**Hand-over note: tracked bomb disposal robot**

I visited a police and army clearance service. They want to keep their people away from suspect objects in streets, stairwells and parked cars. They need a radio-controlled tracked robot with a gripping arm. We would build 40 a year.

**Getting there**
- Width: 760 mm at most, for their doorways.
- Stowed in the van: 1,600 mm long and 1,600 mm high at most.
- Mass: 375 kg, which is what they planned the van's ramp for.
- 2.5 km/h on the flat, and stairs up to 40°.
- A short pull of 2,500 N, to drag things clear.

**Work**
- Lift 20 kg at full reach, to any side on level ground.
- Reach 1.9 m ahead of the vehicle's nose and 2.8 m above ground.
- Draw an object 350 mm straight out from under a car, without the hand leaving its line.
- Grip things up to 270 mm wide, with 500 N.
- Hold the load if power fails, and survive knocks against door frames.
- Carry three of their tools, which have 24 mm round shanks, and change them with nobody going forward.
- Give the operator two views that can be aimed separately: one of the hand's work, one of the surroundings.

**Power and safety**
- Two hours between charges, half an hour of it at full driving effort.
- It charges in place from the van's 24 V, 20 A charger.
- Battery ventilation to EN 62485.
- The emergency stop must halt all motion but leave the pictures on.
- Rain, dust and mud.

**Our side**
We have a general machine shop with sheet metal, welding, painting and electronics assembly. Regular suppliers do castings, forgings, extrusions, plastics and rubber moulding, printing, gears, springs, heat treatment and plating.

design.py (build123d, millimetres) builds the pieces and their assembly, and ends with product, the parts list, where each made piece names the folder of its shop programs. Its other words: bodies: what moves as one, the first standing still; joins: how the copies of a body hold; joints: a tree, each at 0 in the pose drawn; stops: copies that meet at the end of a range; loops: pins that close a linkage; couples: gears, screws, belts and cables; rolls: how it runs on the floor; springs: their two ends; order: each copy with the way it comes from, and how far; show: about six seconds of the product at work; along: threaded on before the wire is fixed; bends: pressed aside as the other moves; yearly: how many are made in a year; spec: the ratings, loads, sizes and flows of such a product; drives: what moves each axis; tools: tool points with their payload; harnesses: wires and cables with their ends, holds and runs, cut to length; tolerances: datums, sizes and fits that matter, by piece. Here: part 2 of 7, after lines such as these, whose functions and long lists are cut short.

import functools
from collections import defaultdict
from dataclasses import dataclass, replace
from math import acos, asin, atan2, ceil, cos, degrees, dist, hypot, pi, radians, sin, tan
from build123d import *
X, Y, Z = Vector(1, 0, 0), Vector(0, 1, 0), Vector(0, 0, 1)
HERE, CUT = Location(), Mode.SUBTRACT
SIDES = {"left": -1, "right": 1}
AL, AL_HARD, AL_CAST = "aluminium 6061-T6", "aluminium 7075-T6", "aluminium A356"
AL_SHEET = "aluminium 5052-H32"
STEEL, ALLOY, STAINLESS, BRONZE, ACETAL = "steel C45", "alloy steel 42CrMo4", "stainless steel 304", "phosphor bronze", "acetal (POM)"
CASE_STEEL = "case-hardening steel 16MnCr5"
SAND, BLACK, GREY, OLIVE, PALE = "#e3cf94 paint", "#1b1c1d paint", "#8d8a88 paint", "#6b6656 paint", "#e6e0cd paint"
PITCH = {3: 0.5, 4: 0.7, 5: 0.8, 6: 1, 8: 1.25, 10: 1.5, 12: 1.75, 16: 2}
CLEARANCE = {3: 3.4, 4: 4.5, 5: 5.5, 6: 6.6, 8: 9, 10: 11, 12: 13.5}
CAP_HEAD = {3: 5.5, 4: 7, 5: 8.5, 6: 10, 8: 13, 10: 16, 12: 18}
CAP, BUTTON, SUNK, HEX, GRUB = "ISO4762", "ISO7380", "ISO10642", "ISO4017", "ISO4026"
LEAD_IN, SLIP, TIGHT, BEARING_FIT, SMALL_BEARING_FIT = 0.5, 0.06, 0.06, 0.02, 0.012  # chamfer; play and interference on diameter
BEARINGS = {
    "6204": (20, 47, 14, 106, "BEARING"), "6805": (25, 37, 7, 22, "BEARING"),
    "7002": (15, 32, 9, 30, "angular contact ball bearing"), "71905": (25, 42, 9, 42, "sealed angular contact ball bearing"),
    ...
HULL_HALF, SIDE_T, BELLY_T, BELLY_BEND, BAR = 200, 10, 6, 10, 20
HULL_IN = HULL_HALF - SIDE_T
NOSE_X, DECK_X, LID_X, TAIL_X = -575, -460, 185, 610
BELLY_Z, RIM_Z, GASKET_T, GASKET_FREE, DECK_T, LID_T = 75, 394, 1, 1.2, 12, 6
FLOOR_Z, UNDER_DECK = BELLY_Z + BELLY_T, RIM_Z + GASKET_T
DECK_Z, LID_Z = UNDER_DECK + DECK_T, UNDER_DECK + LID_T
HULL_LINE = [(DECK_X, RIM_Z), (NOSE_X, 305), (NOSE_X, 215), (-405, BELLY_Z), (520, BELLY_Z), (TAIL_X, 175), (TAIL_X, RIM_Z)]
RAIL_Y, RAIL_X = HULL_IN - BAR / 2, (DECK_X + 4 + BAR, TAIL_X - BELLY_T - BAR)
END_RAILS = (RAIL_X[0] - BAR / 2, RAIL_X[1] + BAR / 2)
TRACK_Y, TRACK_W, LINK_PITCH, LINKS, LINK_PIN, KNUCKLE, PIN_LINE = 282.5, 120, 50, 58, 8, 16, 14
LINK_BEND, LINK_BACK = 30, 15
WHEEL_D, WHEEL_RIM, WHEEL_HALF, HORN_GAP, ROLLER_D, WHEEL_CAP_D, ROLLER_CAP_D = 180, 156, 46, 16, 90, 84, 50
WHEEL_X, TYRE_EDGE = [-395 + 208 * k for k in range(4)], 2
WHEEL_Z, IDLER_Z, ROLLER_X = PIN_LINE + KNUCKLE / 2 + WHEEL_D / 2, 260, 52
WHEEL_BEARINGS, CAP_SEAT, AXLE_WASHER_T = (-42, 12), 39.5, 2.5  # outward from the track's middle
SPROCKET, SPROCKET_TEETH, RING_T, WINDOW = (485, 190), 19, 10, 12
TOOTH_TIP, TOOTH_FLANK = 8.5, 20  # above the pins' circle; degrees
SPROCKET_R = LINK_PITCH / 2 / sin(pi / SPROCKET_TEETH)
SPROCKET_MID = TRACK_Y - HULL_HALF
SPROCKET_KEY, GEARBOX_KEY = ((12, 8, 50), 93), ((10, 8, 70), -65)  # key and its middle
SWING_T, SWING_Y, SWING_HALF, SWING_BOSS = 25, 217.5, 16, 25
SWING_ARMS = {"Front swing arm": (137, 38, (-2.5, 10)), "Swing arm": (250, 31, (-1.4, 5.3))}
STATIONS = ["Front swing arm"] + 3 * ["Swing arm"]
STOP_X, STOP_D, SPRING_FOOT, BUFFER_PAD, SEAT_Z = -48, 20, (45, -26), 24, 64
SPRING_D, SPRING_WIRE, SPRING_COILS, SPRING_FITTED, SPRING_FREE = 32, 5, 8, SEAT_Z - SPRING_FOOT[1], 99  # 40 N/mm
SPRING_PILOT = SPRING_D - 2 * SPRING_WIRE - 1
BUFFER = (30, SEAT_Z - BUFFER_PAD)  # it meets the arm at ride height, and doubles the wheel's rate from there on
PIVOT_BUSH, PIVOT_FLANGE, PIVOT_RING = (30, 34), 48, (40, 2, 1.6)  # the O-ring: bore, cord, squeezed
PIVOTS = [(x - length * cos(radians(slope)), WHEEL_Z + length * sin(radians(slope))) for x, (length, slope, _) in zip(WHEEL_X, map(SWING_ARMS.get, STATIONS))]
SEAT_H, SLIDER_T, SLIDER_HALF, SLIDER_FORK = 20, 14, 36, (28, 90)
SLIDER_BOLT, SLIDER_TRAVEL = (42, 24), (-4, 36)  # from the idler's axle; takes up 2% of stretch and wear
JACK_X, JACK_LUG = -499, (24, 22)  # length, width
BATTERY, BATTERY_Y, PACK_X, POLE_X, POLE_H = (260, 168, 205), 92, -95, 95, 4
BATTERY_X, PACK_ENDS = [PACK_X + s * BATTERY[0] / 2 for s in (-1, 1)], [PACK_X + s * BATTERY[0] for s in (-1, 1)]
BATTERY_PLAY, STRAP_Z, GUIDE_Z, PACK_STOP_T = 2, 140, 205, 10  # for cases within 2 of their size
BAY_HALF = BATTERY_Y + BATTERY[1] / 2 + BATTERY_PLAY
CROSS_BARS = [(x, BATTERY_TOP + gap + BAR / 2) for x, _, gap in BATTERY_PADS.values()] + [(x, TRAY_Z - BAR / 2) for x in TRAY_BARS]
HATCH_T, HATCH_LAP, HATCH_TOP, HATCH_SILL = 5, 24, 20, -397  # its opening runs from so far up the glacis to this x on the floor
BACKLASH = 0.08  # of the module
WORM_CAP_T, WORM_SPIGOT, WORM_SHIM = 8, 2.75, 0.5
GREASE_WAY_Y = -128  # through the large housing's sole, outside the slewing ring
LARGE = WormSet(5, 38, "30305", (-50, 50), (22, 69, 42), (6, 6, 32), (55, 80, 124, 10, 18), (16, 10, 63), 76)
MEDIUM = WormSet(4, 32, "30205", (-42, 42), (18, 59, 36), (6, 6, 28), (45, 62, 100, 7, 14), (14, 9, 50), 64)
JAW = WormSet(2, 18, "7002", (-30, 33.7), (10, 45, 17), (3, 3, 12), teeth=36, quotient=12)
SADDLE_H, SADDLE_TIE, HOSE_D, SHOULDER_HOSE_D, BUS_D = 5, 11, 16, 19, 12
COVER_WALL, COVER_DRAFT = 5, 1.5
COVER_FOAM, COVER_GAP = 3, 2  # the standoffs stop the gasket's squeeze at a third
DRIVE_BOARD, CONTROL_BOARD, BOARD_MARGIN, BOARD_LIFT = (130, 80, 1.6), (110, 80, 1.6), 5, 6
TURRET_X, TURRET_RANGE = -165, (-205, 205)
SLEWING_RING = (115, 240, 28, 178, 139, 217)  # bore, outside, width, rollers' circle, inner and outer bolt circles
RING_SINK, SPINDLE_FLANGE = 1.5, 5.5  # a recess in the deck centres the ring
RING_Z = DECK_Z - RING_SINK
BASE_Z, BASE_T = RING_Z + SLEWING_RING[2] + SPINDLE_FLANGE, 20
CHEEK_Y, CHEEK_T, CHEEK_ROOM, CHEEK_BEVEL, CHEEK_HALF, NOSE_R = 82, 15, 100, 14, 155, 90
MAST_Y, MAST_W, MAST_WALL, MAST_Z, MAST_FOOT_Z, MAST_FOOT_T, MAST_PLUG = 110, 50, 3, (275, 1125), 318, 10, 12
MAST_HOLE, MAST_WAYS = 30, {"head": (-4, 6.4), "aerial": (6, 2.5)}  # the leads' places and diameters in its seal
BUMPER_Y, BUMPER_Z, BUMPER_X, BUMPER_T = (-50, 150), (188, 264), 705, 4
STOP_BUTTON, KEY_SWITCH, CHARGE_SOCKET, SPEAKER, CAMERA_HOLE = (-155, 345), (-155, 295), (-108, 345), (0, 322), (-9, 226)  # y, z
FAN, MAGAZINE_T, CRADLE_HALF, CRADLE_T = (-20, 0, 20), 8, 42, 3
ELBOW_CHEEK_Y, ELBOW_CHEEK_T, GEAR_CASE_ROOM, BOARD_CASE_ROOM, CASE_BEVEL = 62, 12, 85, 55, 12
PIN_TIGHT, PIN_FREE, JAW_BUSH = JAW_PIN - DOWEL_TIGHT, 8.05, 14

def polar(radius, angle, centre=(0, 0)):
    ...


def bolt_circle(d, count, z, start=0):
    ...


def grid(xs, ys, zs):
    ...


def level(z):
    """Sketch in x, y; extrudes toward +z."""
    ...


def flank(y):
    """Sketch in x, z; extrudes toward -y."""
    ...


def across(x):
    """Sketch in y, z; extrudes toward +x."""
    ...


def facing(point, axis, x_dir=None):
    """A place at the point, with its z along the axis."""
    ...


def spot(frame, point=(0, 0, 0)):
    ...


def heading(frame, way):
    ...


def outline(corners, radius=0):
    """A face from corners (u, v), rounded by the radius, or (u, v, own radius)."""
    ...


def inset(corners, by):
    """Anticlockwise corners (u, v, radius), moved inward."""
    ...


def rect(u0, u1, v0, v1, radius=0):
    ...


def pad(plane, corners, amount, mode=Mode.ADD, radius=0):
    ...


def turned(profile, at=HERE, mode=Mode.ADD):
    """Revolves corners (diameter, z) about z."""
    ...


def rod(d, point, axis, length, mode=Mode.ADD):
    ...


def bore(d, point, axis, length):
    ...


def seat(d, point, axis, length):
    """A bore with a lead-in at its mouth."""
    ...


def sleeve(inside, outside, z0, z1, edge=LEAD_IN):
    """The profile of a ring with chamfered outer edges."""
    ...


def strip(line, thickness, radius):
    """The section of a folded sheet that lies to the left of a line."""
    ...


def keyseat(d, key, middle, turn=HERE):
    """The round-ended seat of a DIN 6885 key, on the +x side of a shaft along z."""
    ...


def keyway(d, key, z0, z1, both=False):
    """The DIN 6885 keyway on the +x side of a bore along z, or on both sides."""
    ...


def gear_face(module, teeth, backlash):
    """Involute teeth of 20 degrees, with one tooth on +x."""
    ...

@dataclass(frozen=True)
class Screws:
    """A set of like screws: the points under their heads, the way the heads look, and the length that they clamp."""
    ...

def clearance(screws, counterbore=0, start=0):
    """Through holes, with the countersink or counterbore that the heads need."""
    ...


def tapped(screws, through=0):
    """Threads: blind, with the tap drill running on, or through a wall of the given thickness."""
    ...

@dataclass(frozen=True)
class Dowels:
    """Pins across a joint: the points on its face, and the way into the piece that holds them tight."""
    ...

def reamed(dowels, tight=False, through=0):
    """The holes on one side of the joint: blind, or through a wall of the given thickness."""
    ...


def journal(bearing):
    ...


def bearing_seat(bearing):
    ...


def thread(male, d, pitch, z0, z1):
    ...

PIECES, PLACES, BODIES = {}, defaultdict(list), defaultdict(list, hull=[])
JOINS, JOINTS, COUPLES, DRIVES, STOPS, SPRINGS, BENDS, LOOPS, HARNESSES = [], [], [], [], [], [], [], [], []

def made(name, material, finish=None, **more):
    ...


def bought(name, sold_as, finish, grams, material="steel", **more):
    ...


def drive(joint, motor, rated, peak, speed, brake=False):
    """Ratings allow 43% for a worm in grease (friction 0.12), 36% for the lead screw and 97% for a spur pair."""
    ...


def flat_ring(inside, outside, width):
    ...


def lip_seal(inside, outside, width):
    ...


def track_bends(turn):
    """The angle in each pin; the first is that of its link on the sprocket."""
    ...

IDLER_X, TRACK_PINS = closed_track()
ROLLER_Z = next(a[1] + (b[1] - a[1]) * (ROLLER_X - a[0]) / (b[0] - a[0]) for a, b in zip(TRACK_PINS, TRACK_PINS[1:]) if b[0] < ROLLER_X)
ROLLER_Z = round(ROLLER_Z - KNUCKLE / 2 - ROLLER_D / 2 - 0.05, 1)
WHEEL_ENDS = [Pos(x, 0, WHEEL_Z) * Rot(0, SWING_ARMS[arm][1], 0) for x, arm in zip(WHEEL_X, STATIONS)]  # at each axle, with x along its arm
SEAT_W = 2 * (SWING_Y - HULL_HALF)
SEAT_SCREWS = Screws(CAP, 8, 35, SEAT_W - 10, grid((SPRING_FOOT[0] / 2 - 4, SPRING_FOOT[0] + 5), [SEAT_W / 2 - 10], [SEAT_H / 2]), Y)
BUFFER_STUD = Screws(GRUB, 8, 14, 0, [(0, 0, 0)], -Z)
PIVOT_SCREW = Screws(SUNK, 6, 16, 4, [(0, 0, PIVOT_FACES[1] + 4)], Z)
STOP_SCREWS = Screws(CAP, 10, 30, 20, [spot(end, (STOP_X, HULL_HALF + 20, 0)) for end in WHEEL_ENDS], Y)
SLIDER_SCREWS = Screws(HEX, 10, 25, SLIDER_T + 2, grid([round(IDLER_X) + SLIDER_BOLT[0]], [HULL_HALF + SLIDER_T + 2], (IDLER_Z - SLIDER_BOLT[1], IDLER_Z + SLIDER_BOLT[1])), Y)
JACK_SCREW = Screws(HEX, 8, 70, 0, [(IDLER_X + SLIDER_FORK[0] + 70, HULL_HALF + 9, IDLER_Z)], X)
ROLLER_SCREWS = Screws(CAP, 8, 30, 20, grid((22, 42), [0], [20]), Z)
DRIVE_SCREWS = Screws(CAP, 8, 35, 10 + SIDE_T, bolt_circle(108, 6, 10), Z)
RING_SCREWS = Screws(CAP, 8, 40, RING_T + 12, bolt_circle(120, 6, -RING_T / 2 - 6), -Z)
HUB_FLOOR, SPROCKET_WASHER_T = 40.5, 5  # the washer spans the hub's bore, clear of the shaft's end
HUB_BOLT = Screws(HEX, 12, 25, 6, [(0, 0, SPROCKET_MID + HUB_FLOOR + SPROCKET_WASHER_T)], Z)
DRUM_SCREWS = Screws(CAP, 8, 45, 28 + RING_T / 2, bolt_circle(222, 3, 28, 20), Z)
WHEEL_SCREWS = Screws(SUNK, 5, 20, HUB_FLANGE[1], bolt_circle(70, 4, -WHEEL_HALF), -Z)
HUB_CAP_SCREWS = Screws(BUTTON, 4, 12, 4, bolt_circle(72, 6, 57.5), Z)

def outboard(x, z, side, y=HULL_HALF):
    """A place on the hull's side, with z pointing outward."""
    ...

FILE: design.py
@bought("Suspension buffer", "cellular polyurethane spring buffer 30 x 40 with an M8 stud, 75 N/mm, 1500 N at half its length", "black foam", 30, "foam",
        threads=thread(True, BUFFER_STUD.d, PITCH[BUFFER_STUD.d], 0, BUFFER_STUD.length))
def make_suspension_buffer():
    (d, length), stud, tip = BUFFER, BUFFER_STUD.d, BUFFER_STUD.length
    with BuildPart() as buffer:
        turned([(0, -length), (d, -length, 4), (d, 0), (stud, 0), (stud, tip), (0, tip)])
    return buffer.part


@made("Suspension spring", "spring steel", "blackened steel")
def make_suspension_spring():
    with BuildPart() as spring:
        turned(rect(SPRING_D - 2 * SPRING_WIRE, SPRING_D, 0, SPRING_FITTED))
    return spring.part


def spring_seat(side):
    with BuildPart() as block:  # it backs the buffer, over the axle, and the spring behind it
        pad(level(0), rect(-16, SPRING_FOOT[0] + 18, -SEAT_W / 2, SEAT_W / 2, 2), SEAT_H)
        turned(sleeve(0, SPRING_PILOT, -14, 2, 1), Pos(SPRING_FOOT[0], 0, 0))
        clearance(SEAT_SCREWS.sided(side), 10)
        tapped(BUFFER_STUD, SEAT_H)
    return block.part


@made("Left spring seat", AL, OLIVE)
def make_left_spring_seat():
    return spring_seat(-1)


@made("Right spring seat", AL, OLIVE)
def make_right_spring_seat():
    return spring_seat(1)


@made("Stop sleeve", STEEL, "zinc steel")
def make_stop_sleeve():
    with BuildPart() as stop:
        turned(sleeve(10.5, STOP_D, -STOP_SCREWS.grip, 0))
    return stop.part


@made("Idler slider", AL_HARD, OLIVE)
def make_idler_slider():
    (crotch, tail), (x, y), half, lug = SLIDER_FORK, SLIDER_BOLT, SLIDER_HALF, JACK_LUG[1] / 2 + 0.5
    with BuildPart() as slider:  # its fork straddles the jack's lug
        pad(level(0), [(-half, -half, half), (tail, -half, 3), (tail, -lug, 3), (crotch, -lug, 4.5), (crotch, lug, 4.5), (tail, lug, 3), (tail, half, 3), (-half, half, half)], SLIDER_T)
        rod(48, (0, 0, 0), Z, 30)
        seat(20, (0, 0, 30), -Z, 30)
        for v in (-y, y):
            pad(level(0), rect(x + SLIDER_TRAVEL[0] - 5.5, x + SLIDER_TRAVEL[1] + 5.5, v - 5.5, v + 5.5, 5.5), SLIDER_T, CUT)
    return slider.part


@made("Jack lug", AL, SAND)
def make_jack_lug():
    length, width = JACK_LUG
    with BuildPart() as lug:  # its tenon goes through the hull's side, and is welded from within
        pad(flank(9), rect(0, length, -width / 2, width / 2, 3), 18 + SIDE_T)
        bore(JACK_SCREW.d, (0, 0, 0), X, length)
    return lug.part


@made("Roller bracket", AL_HARD, OLIVE)
def make_roller_bracket():
    with BuildPart() as bracket:
        pad(level(0), [(-17, -17, 17), (54, -17, 5), (54, 17, 5), (-17, 17, 17)], 30)
        seat(20, (0, 0, 30), -Z, 30)
        clearance(ROLLER_SCREWS, 10)
    return bracket.part


@made("Sprocket housing", AL, OLIVE)
def make_sprocket_housing():
    d = bearing_seat("32008")
    with BuildPart() as housing:
        turned([(69, -SIDE_T), (79, -SIDE_T), (80 - SLIP, 0.5 - SIDE_T), (80 - SLIP, 0), (128, 0), (128, 10), (88, 10), (88, 61), (86, 62), (69, 62), (d, 61.5),
                (d, 35), (60, 35), (60, 9), (d, 9), (d, 0.5 - SIDE_T)])
        clearance(DRIVE_SCREWS)
    return housing.part


@made("Sprocket shaft", ALLOY, "bright steel")
def make_sprocket_shaft():
    d, end = journal("32008"), SPROCKET_MID + 39.5
    with BuildPart() as shaft:
        turned([(0, -106), (33, -106), (35 - SLIP, -105), (35 - SLIP, -22), (37, -22), (40, -20.5), (40, -10), (37.5, -10), (37.5, -7), (d, -7), (d, 54), (48, 54),
                (48, 63), (46, 64), (40 - SLIP, 64), (40 - SLIP, end - 1), (38, end), (0, end)])
        keyseat(40, *SPROCKET_KEY)
        keyseat(35, *GEARBOX_KEY)
        tapped(HUB_BOLT)
    return shaft.part


@bought("Sprocket seal", "shaft seal 48 x 68 x 8, NBR", "black rubber", 20, "rubber NBR")
def make_sprocket_seal():
    return lip_seal(48, 68, 8)


@made("Sprocket ring", "wear steel 450 HB", "zinc steel")
def make_sprocket_ring():
    step, tip, r = 360 / SPROCKET_TEETH, SPROCKET_R + TOOTH_TIP, KNUCKLE / 2 + 0.1
    apex = SPROCKET_R - r / sin(radians(TOOTH_FLANK))
    flare = TOOTH_FLANK - degrees(asin(apex / tip * sin(radians(TOOTH_FLANK))))
    with BuildPart() as ring:
        pad(level(-RING_T / 2), [corner for k in range(SPROCKET_TEETH) for corner in (
            (*polar(tip, k * step - flare), 3), (*polar(apex, k * step), r), (*polar(tip, k * step + flare), 3))], RING_T)
        bore(70.2, (0, 0, -RING_T / 2), Z, RING_T)
        for p in bolt_circle(176, 9, -RING_T / 2):
            bore(36, p, Z, RING_T)
        clearance(RING_SCREWS)
        clearance(DRUM_SCREWS)
    return ring.part


@made("Sprocket drum", AL, OLIVE)
def make_sprocket_drum():
    d, back = round(LINK_PITCH / tan(pi / SPROCKET_TEETH) - KNUCKLE, 1), RING_T / 2
    with BuildPart() as drum:
        turned([(70, back), (236, back), (236, HORN_GAP), (d - 2, HORN_GAP), (d, HORN_GAP + 1), (d, 49), (d - 2, 50), (256, 50), (244, 28), (206, 28), (198, back + 6),
                (71, back + 6), (70, back + 5.5)])
        clearance(RING_SCREWS)
        clearance(DRUM_SCREWS)
        tapped(DRUM_SCREWS.at(Rot(180, 0, 0)))  # for the screws of the drum opposite
    return drum.part


@made("Sprocket hub", AL, GREY)
def make_sprocket_hub():
    back = 64 - SPROCKET_MID
    with BuildPart() as hub:
        turned([(41, back), (69, back), (70 - SLIP, back + 0.5), (70 - SLIP, 11), (168, 11), (168, 35), (162, 39.5), (140, 45), (94, 47), (90, 53.5), (56, 53.5), (56, HUB_FLOOR),
                (40, HUB_FLOOR), (40, back + 0.5)])
        keyway(40, SPROCKET_KEY[0], back, 42)
        tapped(RING_SCREWS)
        tapped(HUB_CAP_SCREWS)
    return hub.part


@made("Hub washer", "wear steel 450 HB", "zinc steel")
def make_hub_washer():
    with BuildPart() as washer:
        turned(rect(CLEARANCE[HUB_BOLT.d], 54, 0, SPROCKET_WASHER_T))
    return washer.part


@made("Hub cap", AL_SHEET, GREY)
def make_hub_cap():
    with BuildPart() as cap:
        rod(90, (0, 0, 53.5), Z, HUB_CAP_SCREWS.grip)
        clearance(HUB_CAP_SCREWS)
    return cap.part


TRACK_MOTOR = "helical-bevel gear motor 24 V 1 kW, 53 to 1, 160 N m, 57 rpm, hollow shaft 35, with spring-applied brake and encoder"


@bought("Track motor", TRACK_MOTOR, "dark grey paint", 15500, threads=DRIVE_SCREWS.threads())
def make_track_motor():
    with BuildPart() as motor:
        pad(level(-140), rect(-80, 72, -72, 72, 24), 140 - SIDE_T)
        turned([(0, 0), (124, 0), (124, 12), (114, 12), (114, 175), (104, 175), (104, 222), (96, 230), (0, 230)], facing((-80, 0, -95), -X))
        pad(level(-172), rect(-215, -145, -30, 30, 5), 30)  # terminal box
        bore(64, (0, 0, -SIDE_T), -Z, 14)
        turned([(0, -120), (60.1, -120), (60.1, -34), (52.1, -34), (52.1, 0), (0, 0)], mode=CUT)
        tapped(DRIVE_SCREWS)
    return motor.part


@bought("Track motor shaft", TRACK_MOTOR, "bright steel", 1300)
def make_track_motor_shaft():
    with BuildPart() as shaft:
        turned([(35, -119.95), (60, -119.95), (60, -34.05), (52, -34.05), (52, -24), (35, -24)])
        keyway(35, GEARBOX_KEY[0], -120, -24)
    return shaft.part


def fit_wheel(bench, name, carrier, axle, body="Road wheel", cap="Wheel cap"):
    """A wheel on its stub axle, along the bench's z."""
    wheel = bench.aside(body=name)
    rim = hub = wheel.put(body)
    if body == "Road wheel":
        wheel.put("Tyre", Pos(0, 0, HORN_GAP), overmould=rim)
        wheel.put("Tyre", Pos(0, 0, -WHEEL_HALF), -Z, overmould=rim)
        hub = wheel.put("Wheel hub", way=-Z, travel=90, press=rim)
        wheel.screw(WHEEL_SCREWS)
    wheel.bearing("6204", Pos(0, 0, WHEEL_BEARINGS[0]), -Z, [carrier], [name, hub])
    wheel.put("Bearing spacer", travel=90, body=carrier)
    wheel.bearing("6204", Pos(0, 0, WHEEL_BEARINGS[1]), Z, [carrier], [name, hub])
    bench.fit(wheel, name, Z, 110)
    face = WHEEL_BEARINGS[1] + BEARINGS["6204"][2]
    bench.put("Axle washer", Pos(0, 0, face), body=carrier)
    bench.standard("Thin nut M16", "ISO4035 M16", Pos(0, 0, face + AXLE_WASHER_T), body=carrier, glue=axle)  # thread-locking compound
    group = bench.aside(Pos(0, 0, CAP_SEAT), name)
    group.put(cap + " ring", way=-Z, travel=12, press=[group.put(cap), rim])
    bench.fit(group, name + " cap", Z, 30)
    bench.joint(name, carrier, name)


def fit_suspension(bench, word, side):
    """From front to rear, as each arm passes over the seat of the one before; the wheels follow."""
    out, wheels = Y * side, []
    sleeves = bench.step([bench.copy("Stop sleeve", facing(p, out)) for p in STOP_SCREWS.sided(side).points], out)
    bench.screw(STOP_SCREWS.sided(side))
    for k, ((x, z), piece, end) in enumerate(zip(PIVOTS, STATIONS, WHEEL_ENDS)):
        name, y, hub = f"{word} swing arm {k + 1}", side * SWING_Y, outboard(WHEEL_X[k], WHEEL_Z, side, TRACK_Y)
        (length, _, travel), end = SWING_ARMS[piece], Pos(0, y, 0) * end
        foot, lifted = end * Pos(SPRING_FOOT[0], 0, SPRING_FOOT[1]), [heading(end, Z) * 16, out * 50]
        pin = bench.put("Pivot pin", outboard(x, z, side), out)
        bench.standard("Thin nut M16", "ISO4035 M16", facing((x, side * HULL_IN, z), -out), [out * -50, X * 130, Z * 260], glue=pin)  # thread-locking compound
        rings = [outboard(x, z, side, SWING_Y + way * (SWING_T + PIVOT_RING[2]) / 2) for way in (-1, 1)]
        bench.put("Pivot ring", rings[0], out, 35)
        group = bench.aside(body=name)
        arm = group.put(piece, end * Pos(-length, 0, 0))
        group.put("Pivot bush", outboard(x, z, side, SWING_Y), Y, press=arm)
        group.put("Spring pilot", foot, heading(end, Z), press=arm)
        axle = group.put("Stub axle", hub, out, press=arm)
        bench.fit(group, name, out, 50)
        bench.put("Pivot ring", rings[1], out, 20)
        fit_screwed(bench, "Pivot cap", PIVOT_SCREW, outboard(x, z, side))
        spring = bench.put("Suspension spring", foot, lifted)
        group = bench.aside(end * Pos(0, 0, SEAT_Z))
        group.put(f"{word.title()} spring seat")
        BENDS.append([group.put("Suspension buffer", way=-Z, travel=20), arm])
        bench.fit(group, name + " seat", lifted)
        bench.screw(SEAT_SCREWS.sided(side).at(group.frame))
        bench.joint(name, "hull", name, (x, y, z), -Y, travel)
        STOPS.extend({"joint": name, "at": limit, "between": [arm, sleeves[k]]} for limit in travel)
        SPRINGS.append({"copy": spring, "from": [name, spot(foot)], "to": ["hull", spot(foot, (0, 0, SPRING_FITTED))]})
        wheels.append((bench.on(hub), f"{word} road wheel {k + 1}", name, axle))
    for wheel in wheels:
        fit_wheel(*wheel)


def fit_wheels(bench, word, side):
    out, upper = Y * side, []
    for name, piece, x, z, *wheel in ((f"{word} idler", "Idler slider", IDLER_X, IDLER_Z),
                                      (f"{word} return roller", "Roller bracket", ROLLER_X, ROLLER_Z, "Return roller", "Roller cap")):
        group, hub = bench.aside(), outboard(x, z, side, TRACK_Y)
        carrier = group.put(piece, outboard(x, z, side))
        upper.append((bench.on(hub), name, "hull", group.put("Stub axle", hub, out, press=carrier), *wheel))
        bench.fit(group, name + " carrier", out, 40)
    bench.step([bench.copy("Slider washer", facing(p, -out)) for p in SLIDER_SCREWS.sided(side).points], out)
    for screws in (SLIDER_SCREWS.sided(side), JACK_SCREW.sided(side), ROLLER_SCREWS.at(outboard(ROLLER_X, ROLLER_Z, side))):
        bench.screw(screws)
    fit_suspension(bench, word, side)
    for wheel in upper:
        fit_wheel(*wheel)


def fit_track_drive(bench, word, side):
    name, at = f"{word} sprocket", outboard(*SPROCKET, side)
    motor = bench.motor("Track motor", name, at, [Y * -side * 22, X * -420, Z * 340])
    bench = bench.on(at)
    group = bench.aside()
    housing = group.put("Sprocket housing")
    rings = [group.bearing("32008", Pos(0, 0, z), way, [name], ["hull", housing])[0] for z, way in ((-SIDE_T, -Z), (35, Z))]
    group.put("Sprocket shaft", travel=180, body=name, press=rings)
    group.put("Sprocket seal", facing((0, 0, 62.3), -Z), travel=80, press=housing)
    group.shaft_nut(40, facing((0, 0, -SIDE_T), -Z), 110, name)
    group.key(40, *SPROCKET_KEY, body=name)
    group.key(35, *GEARBOX_KEY, body=name)
    bench.fit(group, name + " bearing", Z, 120)
    bench.screw(DRIVE_SCREWS)
    group = bench.aside(Pos(0, 0, SPROCKET_MID), name)
    group.put("Sprocket hub")
    group.put("Sprocket drum", way=-Z)
    group.put("Sprocket ring", way=-Z)
    group.put("Sprocket drum", Rot(180, 0, 0), -Z)
    group.screw(RING_SCREWS)
    group.screw(DRUM_SCREWS)
    bench.fit(group, name, Z, 120)
    hub = bench.on(Pos(0, 0, SPROCKET_MID), name)
    hub.put("Hub washer", Pos(0, 0, HUB_FLOOR))
    bench.on(body=name).screw(HUB_BOLT)
    hub.put("Hub cap")
    hub.screw(HUB_CAP_SCREWS)
    bench.joint(f"{word} track", "hull", name, (0, 0, SPROCKET_MID), Z * -side)
    drive(f"{word} track", motor, 160, 250, 320, True)  # 3 km/h


def fit_track(bench, word, side):
    """A closed chain of hinged links, which the sprocket takes along by their knuckles."""
    out, y, bodies = Y * side, side * TRACK_Y, [f"{word} link {k + 1}" for k in range(LINKS)]
    places = [Plane(((a[0] + b[0]) / 2, y, (a[1] + b[1]) / 2), (b[0] - a[0], 0, b[1] - a[1]), (a[1] - b[1], 0, b[0] - a[0])).location
              for a, b in zip(TRACK_PINS, TRACK_PINS[1:])]
    links = []
    for at, body in zip(places, bodies):  # each comes with its tread vulcanised on
        shoe = bench.aside(at, body)
        links.append(shoe.put("Track link"))
        shoe.put("Track tread", way=-Z, travel=20, overmould=links[-1])
        bench.fit(shoe, body, heading(at, -Z), 40)
    bench.step([bench.copy("Track pin", facing((x, y, z), out), body, press=link) for (x, z), link, body in zip(TRACK_PINS, links, bodies)], out, 125)
    for (x, z), bend, before, body in zip(TRACK_PINS, track_bends(0), [f"{word} sprocket"] + bodies, bodies):
        swing = (round(-LINK_BACK - bend), round(LINK_BEND - bend)) if before in bodies else (-LINK_BACK - LINK_BEND, 0)
        bench.joint(body, before, body, (x, y, z), -Y, swing, limp=True)
    LOOPS.append({"between": [bodies[-1], bodies[0]], "at": [TRACK_PINS[0][0], y, TRACK_PINS[0][1]], "axis": -Y})


# ---------------------------------------------------------------- pieces that the joints share


def worm(size, allowance=0):
    """A right-hand single-start worm along z; its groove faces +x at z = 0. allowance: what is ground off its journals after hardening."""
    m, (low, high), (stub, start, length) = size.module, size.span, size.stub
    d, width = journal(size.bearing), BEARINGS[size.bearing][2]
    rear = JAW_BUSH - SLIP if size is JAW else d
    lead, pitch_r, half = pi * m, m * size.quotient / 2, 7 * m
    tip, root, end = pitch_r + m, pitch_r - 1.2 * m, start + length
    neck = min(2 * root - 0.4, round(1.3 * d))
    d, rear = d + allowance, rear + allowance
    gap = lambda r: lead / 4 + (r - pitch_r) * tan(radians(20))
    groove = Plane.XZ * outline([(root, -gap(root)), (tip + 0.5, -gap(tip + 0.5)), (tip + 0.5, gap(tip + 0.5)), (root, gap(root))])
    with BuildPart() as turn:
        with BuildLine():
            Helix(lead, lead, pitch_r)
        sweep(groove, is_frenet=True)
    with BuildPart() as part:
        turned([(0, low - width + 1), (d - allowance - 1, low - width + 1), (d, low - width + 1.5 + allowance / 2), (d, low), (neck, low), (neck, -half), (2 * tip, -half),
                (2 * tip, half), (neck, half), (neck, high), (rear, high), (rear, start - 0.5 - allowance / 2), (rear - allowance - 1, start),
                (stub - 0.03, start), (stub - 0.03, end - 0.5), (stub - 1, end), (0, end)])
        for k in range(-3, 3):
            add(Pos(0, 0, k * lead) * turn.part, mode=CUT)
        keyseat(stub, size.key, end - 3 - size.key[2] / 2)
    return part.part


def tooth_gap(size, z):
    """What a hob of the worm's form leaves between two teeth, at this distance from the wheel's middle."""
    m, a, lead = size.module, size.distance, pi * size.module
    root, crest = (a - ((m * (size.quotient / 2 + height)) ** 2 - z ** 2) ** 0.5 for height in (1.2, 1.25))

    def flank_point(r, side):
        angles = []
        for x in (r - (r - crest) * k / 40 for k in range(41)):
            half = lead / 4 + BACKLASH * m / 2 - (hypot(a - x, z) - m * size.quotient / 2) * tan(radians(20)) + side * m / 2 * atan2(z, a - x)
            rolled = abs(acos(x / r) - (r * r - x * x) ** 0.5 / (m * size.teeth / 2))
            angles.append(rolled + half / (m * size.teeth / 2))
        return (*polar(r, side * degrees(max(angles))), z)

    left, right = ([flank_point(root + (size.outside / 2 + 0.3 * m - root) * k / 5, side) for k in range(6)] for side in (-1, 1))
    return Face(Wire([Edge.make_spline(left), Edge.make_line(left[-1], right[-1]), Edge.make_spline(right[::-1]), Edge.make_line(right[0], left[0])]))


def throated(size, inside, gaps):
    """A rim whose teeth wrap the worm and touch it along lines. gaps: their angles."""
    half = size.face / 2
    gap = Solid.make_loft([tooth_gap(size, (half + 0.1) * k / 2).outer_wire() for k in range(-2, 3)])
    with BuildPart(mode=Mode.PRIVATE) as wheel:
        turned(rect(inside, size.outside, -half, half))
        Torus(size.distance, size.throat, mode=CUT)
        if gaps:
            add([Rot(0, 0, angle) * gap for angle in gaps], mode=CUT)
    return wheel.part


def worm_wheel(size):
    return throated(size, size.clutch[1], [360 * (k + 0.5) / size.teeth - 90 for k in range(size.teeth)])


def bought_wheel(name, size, grams):
    return bought(name, f"throated worm wheel DIN 3976, module {size.module}, {size.teeth} teeth, centres {size.distance:g}, right hand, CuAl10Fe5Ni5, bore {size.clutch[1]}",
                  "bronze", grams, "aluminium bronze")


def spur_teeth(module, teeth, z0, z1):
    extrude(level(z0) * gear_face(module, teeth, BACKLASH * module), z1 - z0, dir=Z)


def pinion(module, teeth, z0, z1, motor):
    with BuildPart() as gear:
        spur_teeth(module, teeth, z0, z1)
        seat(motor.shaft + 0.03, (0, 0, z1), -Z, z1 - z0)
        keyway(motor.shaft, motor.key, z0, z1)
    return gear.part


def fit_pinion(bench, piece, motor, shaft):
    """On the key of a motor's shaft, with retaining compound."""
    bench.key(motor.shaft, motor.key, motor.key_middle)
    return bench.put(piece, Pos(0, 0, -motor.reach), -Z, glue=shaft)


def clutch_hub(size):
    (inside, tube, flange, *_), (low, high), face = size.clutch, size.hub, size.face / 2
    with BuildPart() as hub:
        turned([(inside, low), (tube - 2, low), (tube - 2, 0.5 - face), (tube - SLIP, 1 - face), (tube - SLIP, face), (flange, face), (flange, high - 2),
                (inside + 14, high - 2), (inside + 14, high), (inside, high)])
        keyway(inside, size.hub_key, low, high, both=True)
    return hub.part


def clutch_nut(size):
    """Pressure plate, disc springs and adjusting nut."""
    (_, tube, flange, _, thick), face = size.clutch, -size.face / 2
    with BuildPart() as nut:
        turned([(tube - 2, face), (flange, face), (flange, face - 0.3 * thick), (tube + 10, face - 0.4 * thick), (flange - 4, face - 0.5 * thick),
                (flange - 4, face - 0.6 * thick), (tube + 14, face - 0.6 * thick), (tube + 14, face - thick), (tube - 2, face - thick)])
    return nut.part


def clutch(name, size, torque, grams):
    male, tube, face = name.endswith("hub"), size.clutch[1], -size.face / 2
    return bought(name, f"friction slip clutch with disc springs and sealed linings, tempered hub, bore {size.clutch[0]} with two keyways, set to {torque} N m", "blackened steel", grams,
                  threads=thread(male, tube - 2, 1.5, size.hub[0] + (not male), face + 0.5 * male))


def foot_screws(size, grip):
    """Through the plate into the sole of the worm's housing."""
    rows = (BEARINGS[size.bearing][1] / 2 - 12 - size.distance, 8 - size.width / 2 - size.distance)
    return Screws(SUNK, 8, int(grip + 14) // 5 * 5, grip, grid((25 - size.end, size.end - 25), rows, [size.plate + grip]), Z)


def foot_dowels(size):
    """They set the centres, and take the worm's thrust of up to 19 kN."""
    return Dowels(10, 20, grid((11 - size.end, size.end - 11), [-size.distance], [size.plate]), -Z)


def end_screws(size, kind):
    """Through the cap or the motor's flange, from the housing's end face."""
    corner = size.width / 2 - 7.5
    return Screws(kind, 6, 20, WORM_CAP_T, grid((-corner, corner), (-corner, corner), [WORM_CAP_T]), Z)


def on_housing_end(size, side):
    return facing((side * size.end, -size.distance, 0), X * side, Y)


def nipple_thread(size):
    return Screws(GRUB, 6, 5, 0, [(0, -size.distance - size.width / 2, 0)], -Y)


def worm_housing(size):
    """Packed with grease; the wheel dips into it through one window."""
    half, cup = size.width / 2, BEARINGS[size.bearing][1]
    with BuildPart() as housing:
        pad(across(-size.end), rect(-size.distance - half, half - size.distance, -half, size.plate), 2 * size.end)
        bore(cup - 1, (-size.end, -size.distance, 0), X, 2 * size.end)
        for side in SIDES.values():
            seat(bearing_seat(size.bearing), (side * size.end, -size.distance, 0), X * -side, size.end - size.span[1] + 1)
            tapped(end_screws(size, CAP).at(on_housing_end(size, side)))
        bore(round(size.outside + 2), (0, 0, -half), Z, half + size.plate)
        tapped(foot_screws(size, CHEEK_T if size is LARGE else ELBOW_CHEEK_T))
        reamed(foot_dowels(size), tight=True)
        tapped(nipple_thread(size), 10)
    return housing.part


def housing_holes(size, at, grip, sunk=0):
    """In the plate that carries a worm's housing."""
    clearance(foot_screws(size, grip).at(at), start=-sunk)
    reamed(foot_dowels(size).at(at), through=grip + sunk)


def end_flange(size, kind, spigot):
    """Its spigot enters the housing and backs the bearing's cup."""
    half, cup = size.width / 2, BEARINGS[size.bearing][1]
    pad(level(0), rect(-half, half, -half, half, 5), WORM_CAP_T)
    turned([(cup - 8, -spigot), (cup - SLIP - 1, -spigot), (cup - SLIP, 0.5 - spigot), (cup - SLIP, 0), (cup - 8, 0)])
    clearance(end_screws(size, kind))


def worm_cap(size):
    with BuildPart() as cap:
        end_flange(size, SUNK, WORM_SPIGOT - WORM_SHIM)
    return cap.part


def worm_shim(size):
    """Chosen at assembly for 0.02 to 0.05 of end play."""
    cup = BEARINGS[size.bearing][1]
    return flat_ring({62: 50, 52: 42, 32: 22}[cup], cup - 0.2, WORM_SHIM)


@bought("Grease nipple", "grease nipple DIN 71412 A, M6", "zinc steel", 3, threads=thread(True, 6, PITCH[6], 0, -5))
def make_grease_nipple():
    with BuildPart() as nipple:
        with BuildSketch():
            RegularPolygon(3.5, 6, major_radius=False)
        extrude(amount=3)
        turned([(0, -5), (6, -5), (6, 3), (4.5, 3), (4.5, 6), (6.5, 7.5), (4, 10), (0, 10)])
    return nipple.part


@bought("Angled grease nipple", "grease nipple DIN 71412 C, M6, 90 degrees", "zinc steel", 7, threads=thread(True, 6, PITCH[6], 0, -5))
def make_angled_grease_nipple():
    with BuildPart() as nipple:
        pad(level(0), rect(-4.5, 4.5, -4.5, 4.5, 1), 13)
        rod(6, (0, 0, 0), -Z, 5)
        turned([(0, 0), (4.5, 0), (4.5, 10), (6.5, 11.5), (4, 14), (0, 14)], facing((0, 0, 9), -Y))
    return nipple.part


def motor_can(motor):
    """Gearhead, motor and end cap, with the room in which the output turns."""
    d, end, collar, deep = motor.d, motor.length, motor.shaft + 10, max(-motor.reach, 10)
    turned([(0, 0), (d, 0), (d, 0.36 * end), (d - 2, 0.36 * end), (d - 2, 0.84 * end), (d, 0.84 * end), (d, end - 2), (d - 4, end), (0, end)])
    neck = collar - 3 if motor.reach < 0 else motor.shaft
    turned([(0, -3), (neck + 0.1, -3), (neck + 0.1, 3), (collar + 0.1, 3), (collar + 0.1, deep + 2), (0, deep + 2)], mode=CUT)


def motor_shaft(motor):
    collar, deep = motor.shaft + 10, max(-motor.reach, 10)
    neck, low = (collar - 3, 0.5) if motor.reach < 0 else (motor.shaft, -motor.reach)
    with BuildPart() as shaft:
        turned([(0, low), (neck - 1, low), (neck, low + 0.5), (neck, 3.05), (collar, 3.05), (collar, deep + 1.95), (0, deep + 1.95)])
        if motor.reach < 0:
            bore(motor.shaft, (0, 0, 0), Z, deep)
            keyway(motor.shaft, motor.key, 0, deep)
        else:
            keyseat(neck, motor.key, motor.key_middle)
    return shaft.part


def flanged_motor(motor, size):
    end_flange(size, CAP, WORM_SPIGOT)
    motor_can(motor)
    clearance(end_screws(size, CAP), motor.length)  # flutes for screw and driver


def faced_motor(motor, screws):
    with BuildPart() as part:
        motor_can(motor)
        tapped(screws)
    return part.part


@made("Large worm", CASE_STEEL, "bright steel")
def make_large_worm():
    return worm(LARGE)


@bought_wheel("Large worm wheel", LARGE, 3850)
def make_large_worm_wheel():
    return worm_wheel(LARGE)


@made("Large worm housing", AL_HARD, "aluminium")
def make_large_worm_housing():
    with BuildPart() as housing:
        add(worm_housing(LARGE))
        bore(4, (0, GREASE_WAY_Y, LARGE.plate), -Z, LARGE.plate)
    return housing.part


@made("Large worm cap", AL_HARD, "aluminium")
def make_large_worm_cap():
    return worm_cap(LARGE)


@bought("Large worm shim", "shim rings DIN 988 50 x 62, 0.1 to 1 as needed", "bright steel", 4)
def make_large_worm_shim():
    return worm_shim(LARGE)


# The turret's clutch slips at 600 N m, the shoulder's at 1400.
@clutch("Large clutch hub", LARGE, "600 or 1400", 1850)
def make_large_clutch_hub():
    return clutch_hub(LARGE)


@clutch("Large clutch nut", LARGE, "600 or 1400", 800)
def make_large_clutch_nut():
    return clutch_nut(LARGE)


@made("Elbow worm", CASE_STEEL, "bright steel")
def make_elbow_worm():
    return worm(MEDIUM)


@bought_wheel("Elbow worm wheel", MEDIUM, 2150)
def make_elbow_worm_wheel():
    return worm_wheel(MEDIUM)


@made("Elbow worm housing", AL_HARD, "aluminium")
def make_elbow_worm_housing():
    return worm_housing(MEDIUM)


@made("Elbow worm cap", AL_HARD, "aluminium")
def make_elbow_worm_cap():
    return worm_cap(MEDIUM)


@bought("Elbow worm shim", "shim rings DIN 988 42 x 52, 0.1 to 1 as needed", "bright steel", 3)
def make_elbow_worm_shim():
    return worm_shim(MEDIUM)


@clutch("Elbow clutch hub", MEDIUM, 840, 680)
def make_elbow_clutch_hub():
    return clutch_hub(MEDIUM)


@clutch("Elbow clutch nut", MEDIUM, 840, 280)
def make_elbow_clutch_nut():
    return clutch_nut(MEDIUM)


def encoder_ring(inside, outside, width):
    with BuildPart() as ring:
        turned([(inside, 0), (1.16 * inside, 0), (1.16 * inside, 0.5), (outside, 0.5), (outside, width), (inside, width)])
    return ring.part


@bought("Large encoder ring", "absolute magnetic encoder ring 96, bore 60", "stainless steel", 280)
def make_large_encoder_ring():
    return encoder_ring(60, 96, 10)


@bought("Shoulder encoder ring", "absolute magnetic encoder ring 96, bore 55", "stainless steel", 310)
def make_shoulder_encoder_ring():
    return encoder_ring(55, 96, 10)


@bought("Elbow encoder ring", "absolute magnetic encoder ring 74, bore 50", "stainless steel", 160)
def make_elbow_encoder_ring():
    return encoder_ring(50, 74, 10)


READER_SCREWS = Screws(CAP, 3, 16, 10, grid([11], (-10, 10), [10]), Z)


@bought("Encoder reader", "absolute magnetic encoder read head 5 V, PWM output, with lead", "black plastic", 14, "plastic")
def make_encoder_reader():
    with BuildPart() as reader:
        pad(level(0), rect(0.8, 17, -15, 15, 2), READER_SCREWS.grip)
        clearance(READER_SCREWS)
    return reader.part


def pillar(d, length, stud):
    with BuildPart() as part:
        with BuildSketch():
            RegularPolygon(CAP_HEAD[d] / 2, 6, major_radius=False)
        extrude(amount=length)
        rod(d, (0, 0, 0), -Z, stud)
        bore(d, (0, 0, length), -Z, min(length - 1, 14))
    return part.part


def standoff(name, d, length, stud, grams):
    return bought(name, f"hexagon standoff M{d} x {length}, male and female", "zinc steel", grams,
                  threads=thread(True, d, PITCH[d], 0, -stud) + thread(False, d, PITCH[d], length, max(1, length - 14)))

@standoff("Board standoff", 3, BOARD_LIFT, 5, 1.2)
def make_board_standoff():
    return pillar(3, BOARD_LIFT, 5)


def studs(screws, length):
    """The threads that the standoffs under these screws need."""
    return replace(screws, grip=screws.grip + length)


def board_screws(size):
    x, y = size[0] / 2 - BOARD_MARGIN, size[1] / 2 - BOARD_MARGIN
    return Screws(CAP, 3, 6, size[2], grid((-x, x), (-y, y), [size[2]]), Z)


def board_threads(size, at, wall):
    tapped(studs(board_screws(size), BOARD_LIFT).at(at), wall)


def bare_board(size):
    with BuildPart() as board:
        pad(level(0), rect(-size[0] / 2, size[0] / 2, -size[1] / 2, size[1] / 2), size[2])
        for p in board_screws(size).points:
            bore(3.2, p, -Z, size[2])
    return board.part


@made("Drive board", "FR4", "green plastic")
def make_drive_board():
    return bare_board(DRIVE_BOARD)


@made("Control board", "FR4", "green plastic")
def make_control_board():
    return bare_board(CONTROL_BOARD)


def cover_body(plane, corners, depth, bevel, radius=0):
    """A drafted block with a bevelled and blended edge, from its rim on the plane."""
    lean = (depth - bevel) * tan(radians(COVER_DRAFT))
    with BuildPart(mode=Mode.PRIVATE) as body:
        loft([plane.offset(z) * outline(inset(corners, by)) for z, by in ((0, 0), (depth - bevel, lean), (depth, lean + bevel))], ruled=True)
        if radius:
            loops = body.edges().group_by(Axis(plane.origin, plane.z_dir), tol_digits=2)
            fillet(loops[2] + loops[-1], radius)
    return body.part


def cover_bodies(rim, corners, room, bevel):
    """The outside and the hollow of a cast cover for the left side."""
    return cover_body(flank(-rim), corners, room + COVER_WALL, bevel, 5), cover_body(flank(-rim), inset(corners, COVER_WALL), room, bevel - 3, 3)


def cast_tub(*sizes):
    for body, mode in zip(cover_bodies(*sizes), (Mode.ADD, CUT)):
        add(body, mode=mode)


def cover_gasket(corners):
    with BuildPart() as gasket:
        pad(flank(COVER_FOAM / 2), corners, COVER_FOAM)
        pad(flank(COVER_FOAM / 2), inset(corners, COVER_WALL), COVER_FOAM, CUT)
    return gasket.part


def fit_cover_gasket(bench, piece, plate, face, side):
    """Self-adhesive closed-cell foam."""
    bench.put(piece, Pos(0, side * (face + COVER_FOAM / 2), 0), Y * side, glue=plate)


CAMERA_SCREWS = Screws(CAP, 4, 16, 10, grid((10, 30), (-28, 28), [10]), Z)


@bought("Fixed camera", "sealed wide-angle colour camera 12 V with ring of LED lamps and lead", "black paint", 240, "aluminium")
def make_fixed_camera():
    with BuildPart() as camera:
        pad(across(0), rect(-22, 22, 0, 44, 6), 52)
        pad(level(0), rect(3, 37, -34, 34, 5), CAMERA_SCREWS.grip)
        turned([(0, 0), (40, 0), (40, 12), (36, 12), (32, 6), (0, 7)], facing((52, 0, 22), X))
        clearance(CAMERA_SCREWS)
    return camera.part


GLAND_THREAD = Screws(GRUB, 8, 5, 0, [(0, 0, 0)], Z)


def cable_gland(name, cables):
    return bought(name, f"brass cable gland M8 x 1.25 with O-ring, IP68, for cables of {cables}", "nickel", 7, "brass", threads=thread(True, 8, PITCH[8], 0, -GLAND_THREAD.length))


def gland(cable):
    """Drawn as tightened on its cable."""
    with BuildPart() as part:
        with BuildSketch():
            RegularPolygon(5.5, 6, major_radius=False)
        extrude(amount=9)
        turned([(0, -GLAND_THREAD.length), (GLAND_THREAD.d, -GLAND_THREAD.length), (GLAND_THREAD.d, 9), (10.5, 9), (8, 11), (0, 11)])
        Hole(cable / 2)
    return part.part


SADDLE_SCREW = Screws(SUNK, 5, 10, SADDLE_H, [(0, 0, SADDLE_H)], Z)


@bought("Tie saddle", "heavy-duty cable tie saddle for a countersunk M5 screw", "black plastic", 2, "PA66")
def make_tie_saddle():
    with BuildPart() as saddle:
        pad(level(0), rect(-8, SADDLE_TIE + 7, -7, 7, 3), SADDLE_H)
        pad(flank(7), rect(SADDLE_TIE - 3, SADDLE_TIE + 3, 1, 3), 14, CUT)
        clearance(SADDLE_SCREW)
    return saddle.part


@bought("Tie base", "self-adhesive cable tie base 20 x 20", "black plastic", 1.5, "PA66")
def make_tie_base():
    with BuildPart() as base:
        pad(level(0), rect(SADDLE_TIE - 10, SADDLE_TIE + 10, -10, 10, 2), 1)
        pad(level(0), rect(SADDLE_TIE - 6, SADDLE_TIE + 6, -5, 5, 1), SADDLE_H)
        pad(flank(5), rect(SADDLE_TIE - 3, SADDLE_TIE + 3, 1, 3), 10, CUT)
    return base.part


def saddle_threads(places, wall):
    for at in places:
        tapped(replace(SADDLE_SCREW, grip=0).at(at), SADDLE_H + wall)


def fit_on_standoffs(bench, piece, screws, length):
    bench.step([bench.copy(piece, facing(Vector(p) - screws.axis * (screws.grip + length), screws.axis)) for p in screws.points], screws.axis, 15)


def fit_board(bench, piece, size, at):
    bench = bench.on(at)
    fit_on_standoffs(bench, "Board standoff", board_screws(size), BOARD_LIFT)
    board = bench.put(piece, travel=30)
    bench.screw(board_screws(size))
    return board


def fit_screwed(bench, piece, screws, at=HERE, nuts=False, way=None):
    copy = bench.put(piece, at, heading(at, screws.axis) if way is None else way)
    bench.screw(screws.at(at), nuts)
    return copy


def fit_worm_key(bench, size):
    bench.key(size.stub[0], size.key, sum(size.stub[1:]) - 3 - size.key[2] / 2, size.worm)


def fit_worm_housing(bench, size, word, joint, grip):
    group = bench.aside()
    housing = group.put(word + " worm housing")
    group.dowels(foot_dowels(size), housing)
    bench.fit(group, joint + " worm housing", -Z, 40)
    bench.screw(foot_screws(size, grip))


def fit_worm(bench, size, word, joint, way, *housing):
    """The worm is screwed in past the wheel's teeth; then a bearing goes onto each end, its cup pressed into the housing if one is given."""
    name = joint + " worm"
    shaft = bench.copy(word + " worm", size.worm, name)
    bench.step([shaft], way, 190, lead=pi * size.module, at=spot(bench.frame * size.worm))
    for x, out in ((size.span[0] - BEARINGS[size.bearing][2], -X), (size.span[1], X)):
        bench.bearing(size.bearing, size.worm * Pos(0, 0, x), out, [name, shaft], [bench.body, *housing], 70)
    fit_worm_key(bench.on(body=name), size)
    bench.joint(name, bench.body, name, (0, -size.distance, 0), X)
    return shaft


def fit_worm_drive(bench, size, word, joint, way):
    """Into a housing whose wheel is in place: worm, shim, cap and motor."""
    housing = f"{word} worm housing-{len(PLACES[word + ' worm housing'])}"
    shaft, cap, flange = fit_worm(bench, size, word, joint, way, housing), on_housing_end(size, -1), on_housing_end(size, 1)
    motor = bench.motor(joint.title() + " motor", joint + " worm", flange, [X * 45, Z * -160])
    bench.screw(end_screws(size, CAP).at(flange), travel=172)
    bench.put(word + " worm shim", cap * Pos(0, 0, -WORM_SPIGOT), -X, 20)
    fit_screwed(bench, word + " worm cap", end_screws(size, SUNK), cap)
    if joint == "turret":  # greased from above the deck; its side hole is plugged
        bench.screw(replace(nipple_thread(size), length=6))
    else:
        bench.put("Grease nipple", facing(nipple_thread(size).points[0], -Y), -Y, 10)
    return shaft, motor


# ---------------------------------------------------------------- hull


def on_hull(panel, way, y=0, lift=0):
    """A place on one of the hull's flats, so far from its first corner (or from its second, if negative), with z outward."""
    start, end = (Vector(x, y, z) for x, z in HULL_LINE[panel:panel + 2])
    along = (end - start).normalized()
    return facing((start if way >= 0 else end) + along * way, Y.cross(along), along) * Pos(0, 0, lift)


TURRET = Pos(TURRET_X, 0, 0)
SLEW = TURRET * Pos(0, 0, UNDER_DECK - LARGE.plate)
SLEW_READER = facing((TURRET_X, 48, UNDER_DECK), -Z, Y)
RING_ON_DECK = Screws(CAP, 8, 30, 20, bolt_circle(SLEWING_RING[5], 12, 20, 15), Z)
RING_IN_TURRET = Screws(CAP, 8, 40, BASE_T + SPINDLE_FLANGE, bolt_circle(SLEWING_RING[4], 12, BASE_Z + BASE_T - RING_Z, 15), Z)
RING = TURRET * Pos(0, 0, RING_Z)
SLEW_GRIP = DECK_T - RING_SINK - 0.5  # the deck under the inner ring
TORQUE_ARM_Z, TORQUE_ARM_T, COLLECTOR_FLATS = 292.5, 3, 27
TORQUE_ARM_SCREWS = Screws(CAP, 5, 12, TORQUE_ARM_T, grid([-132], (-12, 12), [UNDER_DECK - TORQUE_ARM_T]), -Z)
COLLECTOR_SCREWS = Screws(CAP, 5, 16, 5, bolt_circle(86, 4, BASE_Z + BASE_T + 5, 45), Z)
GEAR_PAN_D, GEAR_PAN_WALL, GEAR_PAN_FLOOR = 172, 2, -33  # the slewing wheel's grease pan
GEAR_PAN_SCREWS = Screws(CAP, 4, 8, 3, [(*polar(93, a), LARGE.plate - 3) for a in (-30, 60, 120, 210)], -Z)
DECK_NIPPLE = Screws(GRUB, 6, 5, 0, [(TURRET_X, GREASE_WAY_Y, DECK_Z)], Z)
DECK_SADDLES = [facing((10, y, UNDER_DECK), -Z) for y in (12, -12)]
HATCH_OUT = GASKET_T + HATCH_T
VENTS, VENT_HOLE = [facing((TAIL_X, -130, 228), X), Pos(-390, 0, DECK_Z)], 54  # inlet at the rear and outlet near the nose, 22 cm2 each, for the batteries' gas, EN 62485
VENT_SCREWS = Screws(BUTTON, 4, 10, 4, grid((-33, 33), (-33, 33), [4]), Z)
DRAIN_PLUG = Screws(GRUB, 10, 10, 0, [(190, 0, BELLY_Z)], -Z)

RAIL_HOLES = (-100, 0, 100)
DECK_SCREWS = Screws(SUNK, 8, 30, DECK_T + GASKET_T, grid(range(-370, 150, 100), (-RAIL_Y, RAIL_Y), [DECK_Z])
                     + grid((END_RAILS[0], LID_X - 12), RAIL_HOLES, [DECK_Z]), Z)
LID_SCREWS = Screws(SUNK, 6, 20, LID_T + GASKET_T, grid((215, 340, 460, 570), (-RAIL_Y, RAIL_Y), [LID_Z]) + grid([LID_X + 12], RAIL_HOLES, [LID_Z]), Z)
MAGAZINE_Z = LID_Z + MAGAZINE_T
MAGAZINE_SCREWS = Screws(BUTTON, 8, 30, MAGAZINE_T + LID_T + GASKET_T, grid((300, 550), (-RAIL_Y, RAIL_Y), [MAGAZINE_Z])
                         + grid([END_RAILS[1]], RAIL_HOLES, [MAGAZINE_Z]), Z)
EYES = Screws(CAP, 12, DECK_T, 0, grid((-415, 150), (-145, 145), [DECK_Z]), Z)  # round the centre of mass
BAR_HALF = HULL_IN - BAR - 2  # the cross bars pass between the rails
BAR_SCREWS = Screws(BUTTON, 8, 45, HULL_HALF - BAR_HALF, [(x, HULL_HALF, z) for x, z in CROSS_BARS], Y)
POLE_SCREWS = Screws(HEX, 6, 12, 3, grid((-POLE_X, POLE_X), [0], [BATTERY[2] + POLE_H + 3]), Z)
POLE_GAP = BATTERY_X[1] - BATTERY_X[0] - 2 * POLE_X
LINK_SCREWS = replace(POLE_SCREWS, points=grid((-POLE_GAP / 2, POLE_GAP / 2), [0], [3]))
MAST_SCREWS = Screws(CAP, 8, 30, MAST_FOOT_T + BELLY_T, grid([TAIL_X + MAST_FOOT_T], (MAST_Y - 40, MAST_Y + 40), (MAST_FOOT_Z - 40, MAST_FOOT_Z + 40)), X)
BUMPER_SCREWS = Screws(CAP, 6, 20, BUMPER_T + BELLY_T, grid([TAIL_X + BUMPER_T], (BUMPER_Y[0] - 23, BUMPER_Y[1] + 23), (BUMPER_Z[0] + 16, BUMPER_Z[1] - 16)), X)
SPEAKER_SCREWS = Screws(CAP, 5, 20, 5 + BELLY_T, grid((-42, 42), (-42, 42), [5]), Z)
REAR_CAMERA = facing((BUMPER_X - 65, CAMERA_HOLE[0] - 22, CAMERA_HOLE[1]), Y)  # its bezel stands in the bumper's window, 1 under the face
CAMERA_BLOCK_T = REAR_CAMERA.position.Y - BUMPER_Y[0] - BUMPER_T
REAR_CAMERA_SCREWS = replace(CAMERA_SCREWS, length=35, grip=CAMERA_SCREWS.grip + CAMERA_BLOCK_T + BUMPER_T)
PACK_STOP_X = PACK_ENDS[0] - BATTERY_PLAY - BAR / 2
PACK_STOP_SCREWS = Screws(CAP, 6, 16, PACK_STOP_T, grid([PACK_STOP_X], (-150, -30, 30, 150), [FLOOR_Z + PACK_STOP_T]), Z)
HATCH_RIM, SILL_WAY = (BAY_HALF + HULL_IN) / 2, HATCH_SILL - HULL_LINE[3][0]
HATCH_ROWS = [(0, -HATCH_TOP - HATCH_LAP / 2, 4), (1, 20, 2), (1, 70, 2), (2, 30, 2), (2, 110, 2), (2, 190, 2), (3, SILL_WAY + HATCH_LAP / 2, 4)]  # flat, place, count
ISOLATOR, ISOLATOR_STUDS = on_hull(0, -92, 110), grid((-12, 12), (-12, 12), [-32])


def hatch_screws(panel, way, count, frame=HERE):
    return Screws(SUNK, 5, 16, HATCH_OUT, [(0, HATCH_RIM * (2 * k / (count - 1) - 1), HATCH_OUT) for k in range(count)], Z).at(frame * on_hull(panel, way))


HATCH_SCREWS = [hatch_screws(*row) for row in HATCH_ROWS]


def on_rear_wall(place):
    return facing((TAIL_X, *place), X)


@made("Hull side", AL_SHEET, SAND)
def make_hull_side():
    face = Pos(0, -HULL_HALF, 0)
    with BuildPart() as plate:
        pad(flank(0), [HULL_LINE[0]] + [(*p, BELLY_BEND + BELLY_T) for p in HULL_LINE[1:-1]] + [HULL_LINE[-1]], SIDE_T)
        for x, z in PIVOTS:
            bore(16, (x, 0, z), -Y, SIDE_T)
        pad(flank(0), rect(JACK_X, JACK_X + JACK_LUG[0], IDLER_Z - JACK_LUG[1] / 2, IDLER_Z + JACK_LUG[1] / 2, 3), SIDE_T, CUT)
        bore(80.3, (SPROCKET[0], 0, SPROCKET[1]), -Y, SIDE_T)
        clearance(DRIVE_SCREWS.at(face * outboard(*SPROCKET, 1)))
        clearance(BAR_SCREWS.at(face))
        seats = [SEAT_SCREWS.at(end * Pos(0, SWING_Y, SEAT_Z)) for end in WHEEL_ENDS]
        for screws in [STOP_SCREWS, SLIDER_SCREWS, ROLLER_SCREWS.at(outboard(ROLLER_X, ROLLER_Z, 1)), *seats]:
            tapped(screws.at(face), SIDE_T)
    return plate.part


def nose_line(lift, lap=0):
    """Round the nose from the hatch's sill up to the glacis, so far off the belly and so far past both ends of the opening."""
    corners = [(x, z) for x, z, _ in inset([(*p, 0) for p in HULL_LINE], -lift)[1:4]]
    top, sill = (tuple(at.position)[::2] for at in (on_hull(0, -HATCH_TOP - lap, lift=lift), on_hull(3, SILL_WAY + lap, lift=lift)))
    return [sill, *corners[::-1], top]


@made("Hull belly", AL_SHEET, SAND)
def make_hull_belly():
    with BuildPart() as plate:
        pad(flank(HULL_IN), strip([(HATCH_SILL, BELLY_Z), *HULL_LINE[4:]], BELLY_T, BELLY_BEND), 2 * HULL_IN)
        for place, d in ((STOP_BUTTON, 22.3), (KEY_SWITCH, 22.3), (CHARGE_SOCKET, 22.3), (SPEAKER, 12), (CAMERA_HOLE, 12), ((MAST_Y, MAST_FOOT_Z), MAST_HOLE)):
            bore(d, (TAIL_X, *place), -X, BELLY_T)  # 22.3: the panel hole of IEC 60947-5-1
        for screws in (MAST_SCREWS, BUMPER_SCREWS, SPEAKER_SCREWS.at(on_rear_wall(SPEAKER))):
            clearance(screws)
        bore(VENT_HOLE, VENTS[0].position, -X, BELLY_T)
        for screws in (HATCH_SCREWS[-1], PACK_STOP_SCREWS, DRAIN_PLUG, VENT_SCREWS.at(VENTS[0])):
            tapped(screws, BELLY_T)
    return plate.part


@made("Glacis", AL_SHEET, SAND)
def make_glacis():
    own = on_hull(0, 0).inverse()
    with BuildPart() as plate:
        pad(level(0), rect(0, dist(*HULL_LINE[:2]) - HATCH_TOP, -HULL_IN, HULL_IN), -BELLY_T)
        bore(VENT_HOLE, spot(own * ISOLATOR), -Z, BELLY_T)
        tapped(VENT_SCREWS.at(own * ISOLATOR), BELLY_T)
        tapped(hatch_screws(*HATCH_ROWS[0], own), BELLY_T)
    return plate.part


@made("Hatch rim", AL_SHEET, SAND)
def make_hatch_rim():
    width = HULL_IN - BAY_HALF
    with BuildPart() as rim:  # both battery packs slide out between the two
        pad(flank(width / 2), strip(nose_line(-width), width, BELLY_BEND + BELLY_T - width), width)
        pad(flank(width / 2), rect(HATCH_SILL, HATCH_SILL + 8, FLOOR_Z, BELLY_Z + width), width)  # its toe laps onto the belly
        for screws in HATCH_SCREWS[1:-1]:
            tapped(replace(screws, grip=0).at(Pos(0, HATCH_RIM, 0)), HATCH_OUT + width + 1)
    return rim.part


def nose_sheet(lift, thickness):
    pad(flank(HULL_HALF - 1), strip(nose_line(lift, HATCH_LAP), thickness, BELLY_BEND + BELLY_T + lift), 2 * HULL_HALF - 2)
    for screws in HATCH_SCREWS:
        clearance(replace(screws, grip=screws.length), start=-1)


@made("Nose hatch", AL_SHEET, SAND)
def make_nose_hatch():
    with BuildPart() as hatch:
        nose_sheet(GASKET_T, HATCH_T)
    return hatch.part


@made("Hatch gasket", "rubber EPDM", "black rubber")
def make_hatch_gasket():
    with BuildPart() as gasket:  # the screws squeeze it by a sixth
        nose_sheet(0, GASKET_FREE)
        pad(flank(BAY_HALF), strip(nose_line(-BELLY_T), 2 * BELLY_T, BELLY_BEND), 2 * BAY_HALF, CUT)
        pad(level(BELLY_Z), rect(HATCH_SILL, HATCH_SILL + HATCH_LAP, -0.15, 0.15), -GASKET_FREE, CUT)  # butt joint, glued
    return gasket.part


def rail(length, width, middle):
    """A bar under the deck's rim, tapped for the screws that stand over it."""
    with BuildPart() as bar:
        pad(level(-BAR), rect(-length / 2, length / 2, -width / 2, width / 2), BAR)
        for screws in (DECK_SCREWS, LID_SCREWS, MAGAZINE_SCREWS):
            screws = screws.at(Pos(-middle[0], -middle[1], -RIM_Z))
            tapped(replace(screws, points=[p for p in screws.points if abs(p[0]) < length / 2 and abs(p[1]) < width / 2]), BAR)
    return bar.part


@made("Side rail", AL, SAND)
def make_side_rail():
    return rail(RAIL_X[1] - RAIL_X[0], BAR, (sum(RAIL_X) / 2, RAIL_Y))


@made("End rail", AL, SAND)
def make_end_rail():
    return rail(BAR, 2 * HULL_IN, (END_RAILS[0], 0))


@made("Middle rail", AL, SAND)
def make_middle_rail():
    return rail(2 * BAR, 2 * (HULL_IN - BAR), (LID_X, 0))


@made("Battery frame", AL_SHEET, SAND)
def make_battery_frame():
    front, back, tongue = PACK_ENDS[0], PACK_ENDS[1] + BATTERY_PLAY, 2 * BATTERY_Y - BAY_HALF
    half = [(back + 12, HULL_IN - 2), (front, HULL_IN - 2), (front, BAY_HALF), (back, BAY_HALF), (back, tongue), (front, tongue)]
    with BuildPart() as frame:  # a lane for each pack, open toward the hatch
        pad(level(0), half + [(x, -y) for x, y in reversed(half)], BELLY_T, radius=4)
    return frame.part


@made("Battery guide", AL, SAND)
def make_battery_guide():
    half = (HULL_IN - BAY_HALF) / 2
    with BuildPart() as bar:  # keeps the cases 3 off the pivot pins' tips
        pad(level(0), rect(*PACK_ENDS, -half, half), 2 * half)
    return bar.part


@made("Battery stop", AL, "aluminium")
def make_battery_stop():
    with BuildPart() as bar:
        pad(level(FLOOR_Z), rect(PACK_STOP_X - BAR / 2, PACK_STOP_X + BAR / 2, -BAR_HALF, BAR_HALF), PACK_STOP_T)
        clearance(PACK_STOP_SCREWS)
    return bar.part


@made("Cross bar", AL, "aluminium")
def make_cross_bar():
    with BuildPart() as bar:
        Box(BAR, 2 * BAR_HALF, BAR)
        for side in SIDES.values():
            tapped(replace(BAR_SCREWS, points=[(0, HULL_HALF, 0)]).sided(side))
            bore(TRAY_SCREWS.d, (0, side * TRAY_SCREWS.points[0][1], BAR / 2), -Z, BAR)
    return bar.part


@made("Bar spacer", AL, "aluminium")
def make_bar_spacer():
    with BuildPart() as spacer:
        turned(sleeve(CLEARANCE[BAR_SCREWS.d], BAR - 1, 0, HULL_IN - BAR_HALF))
    return spacer.part
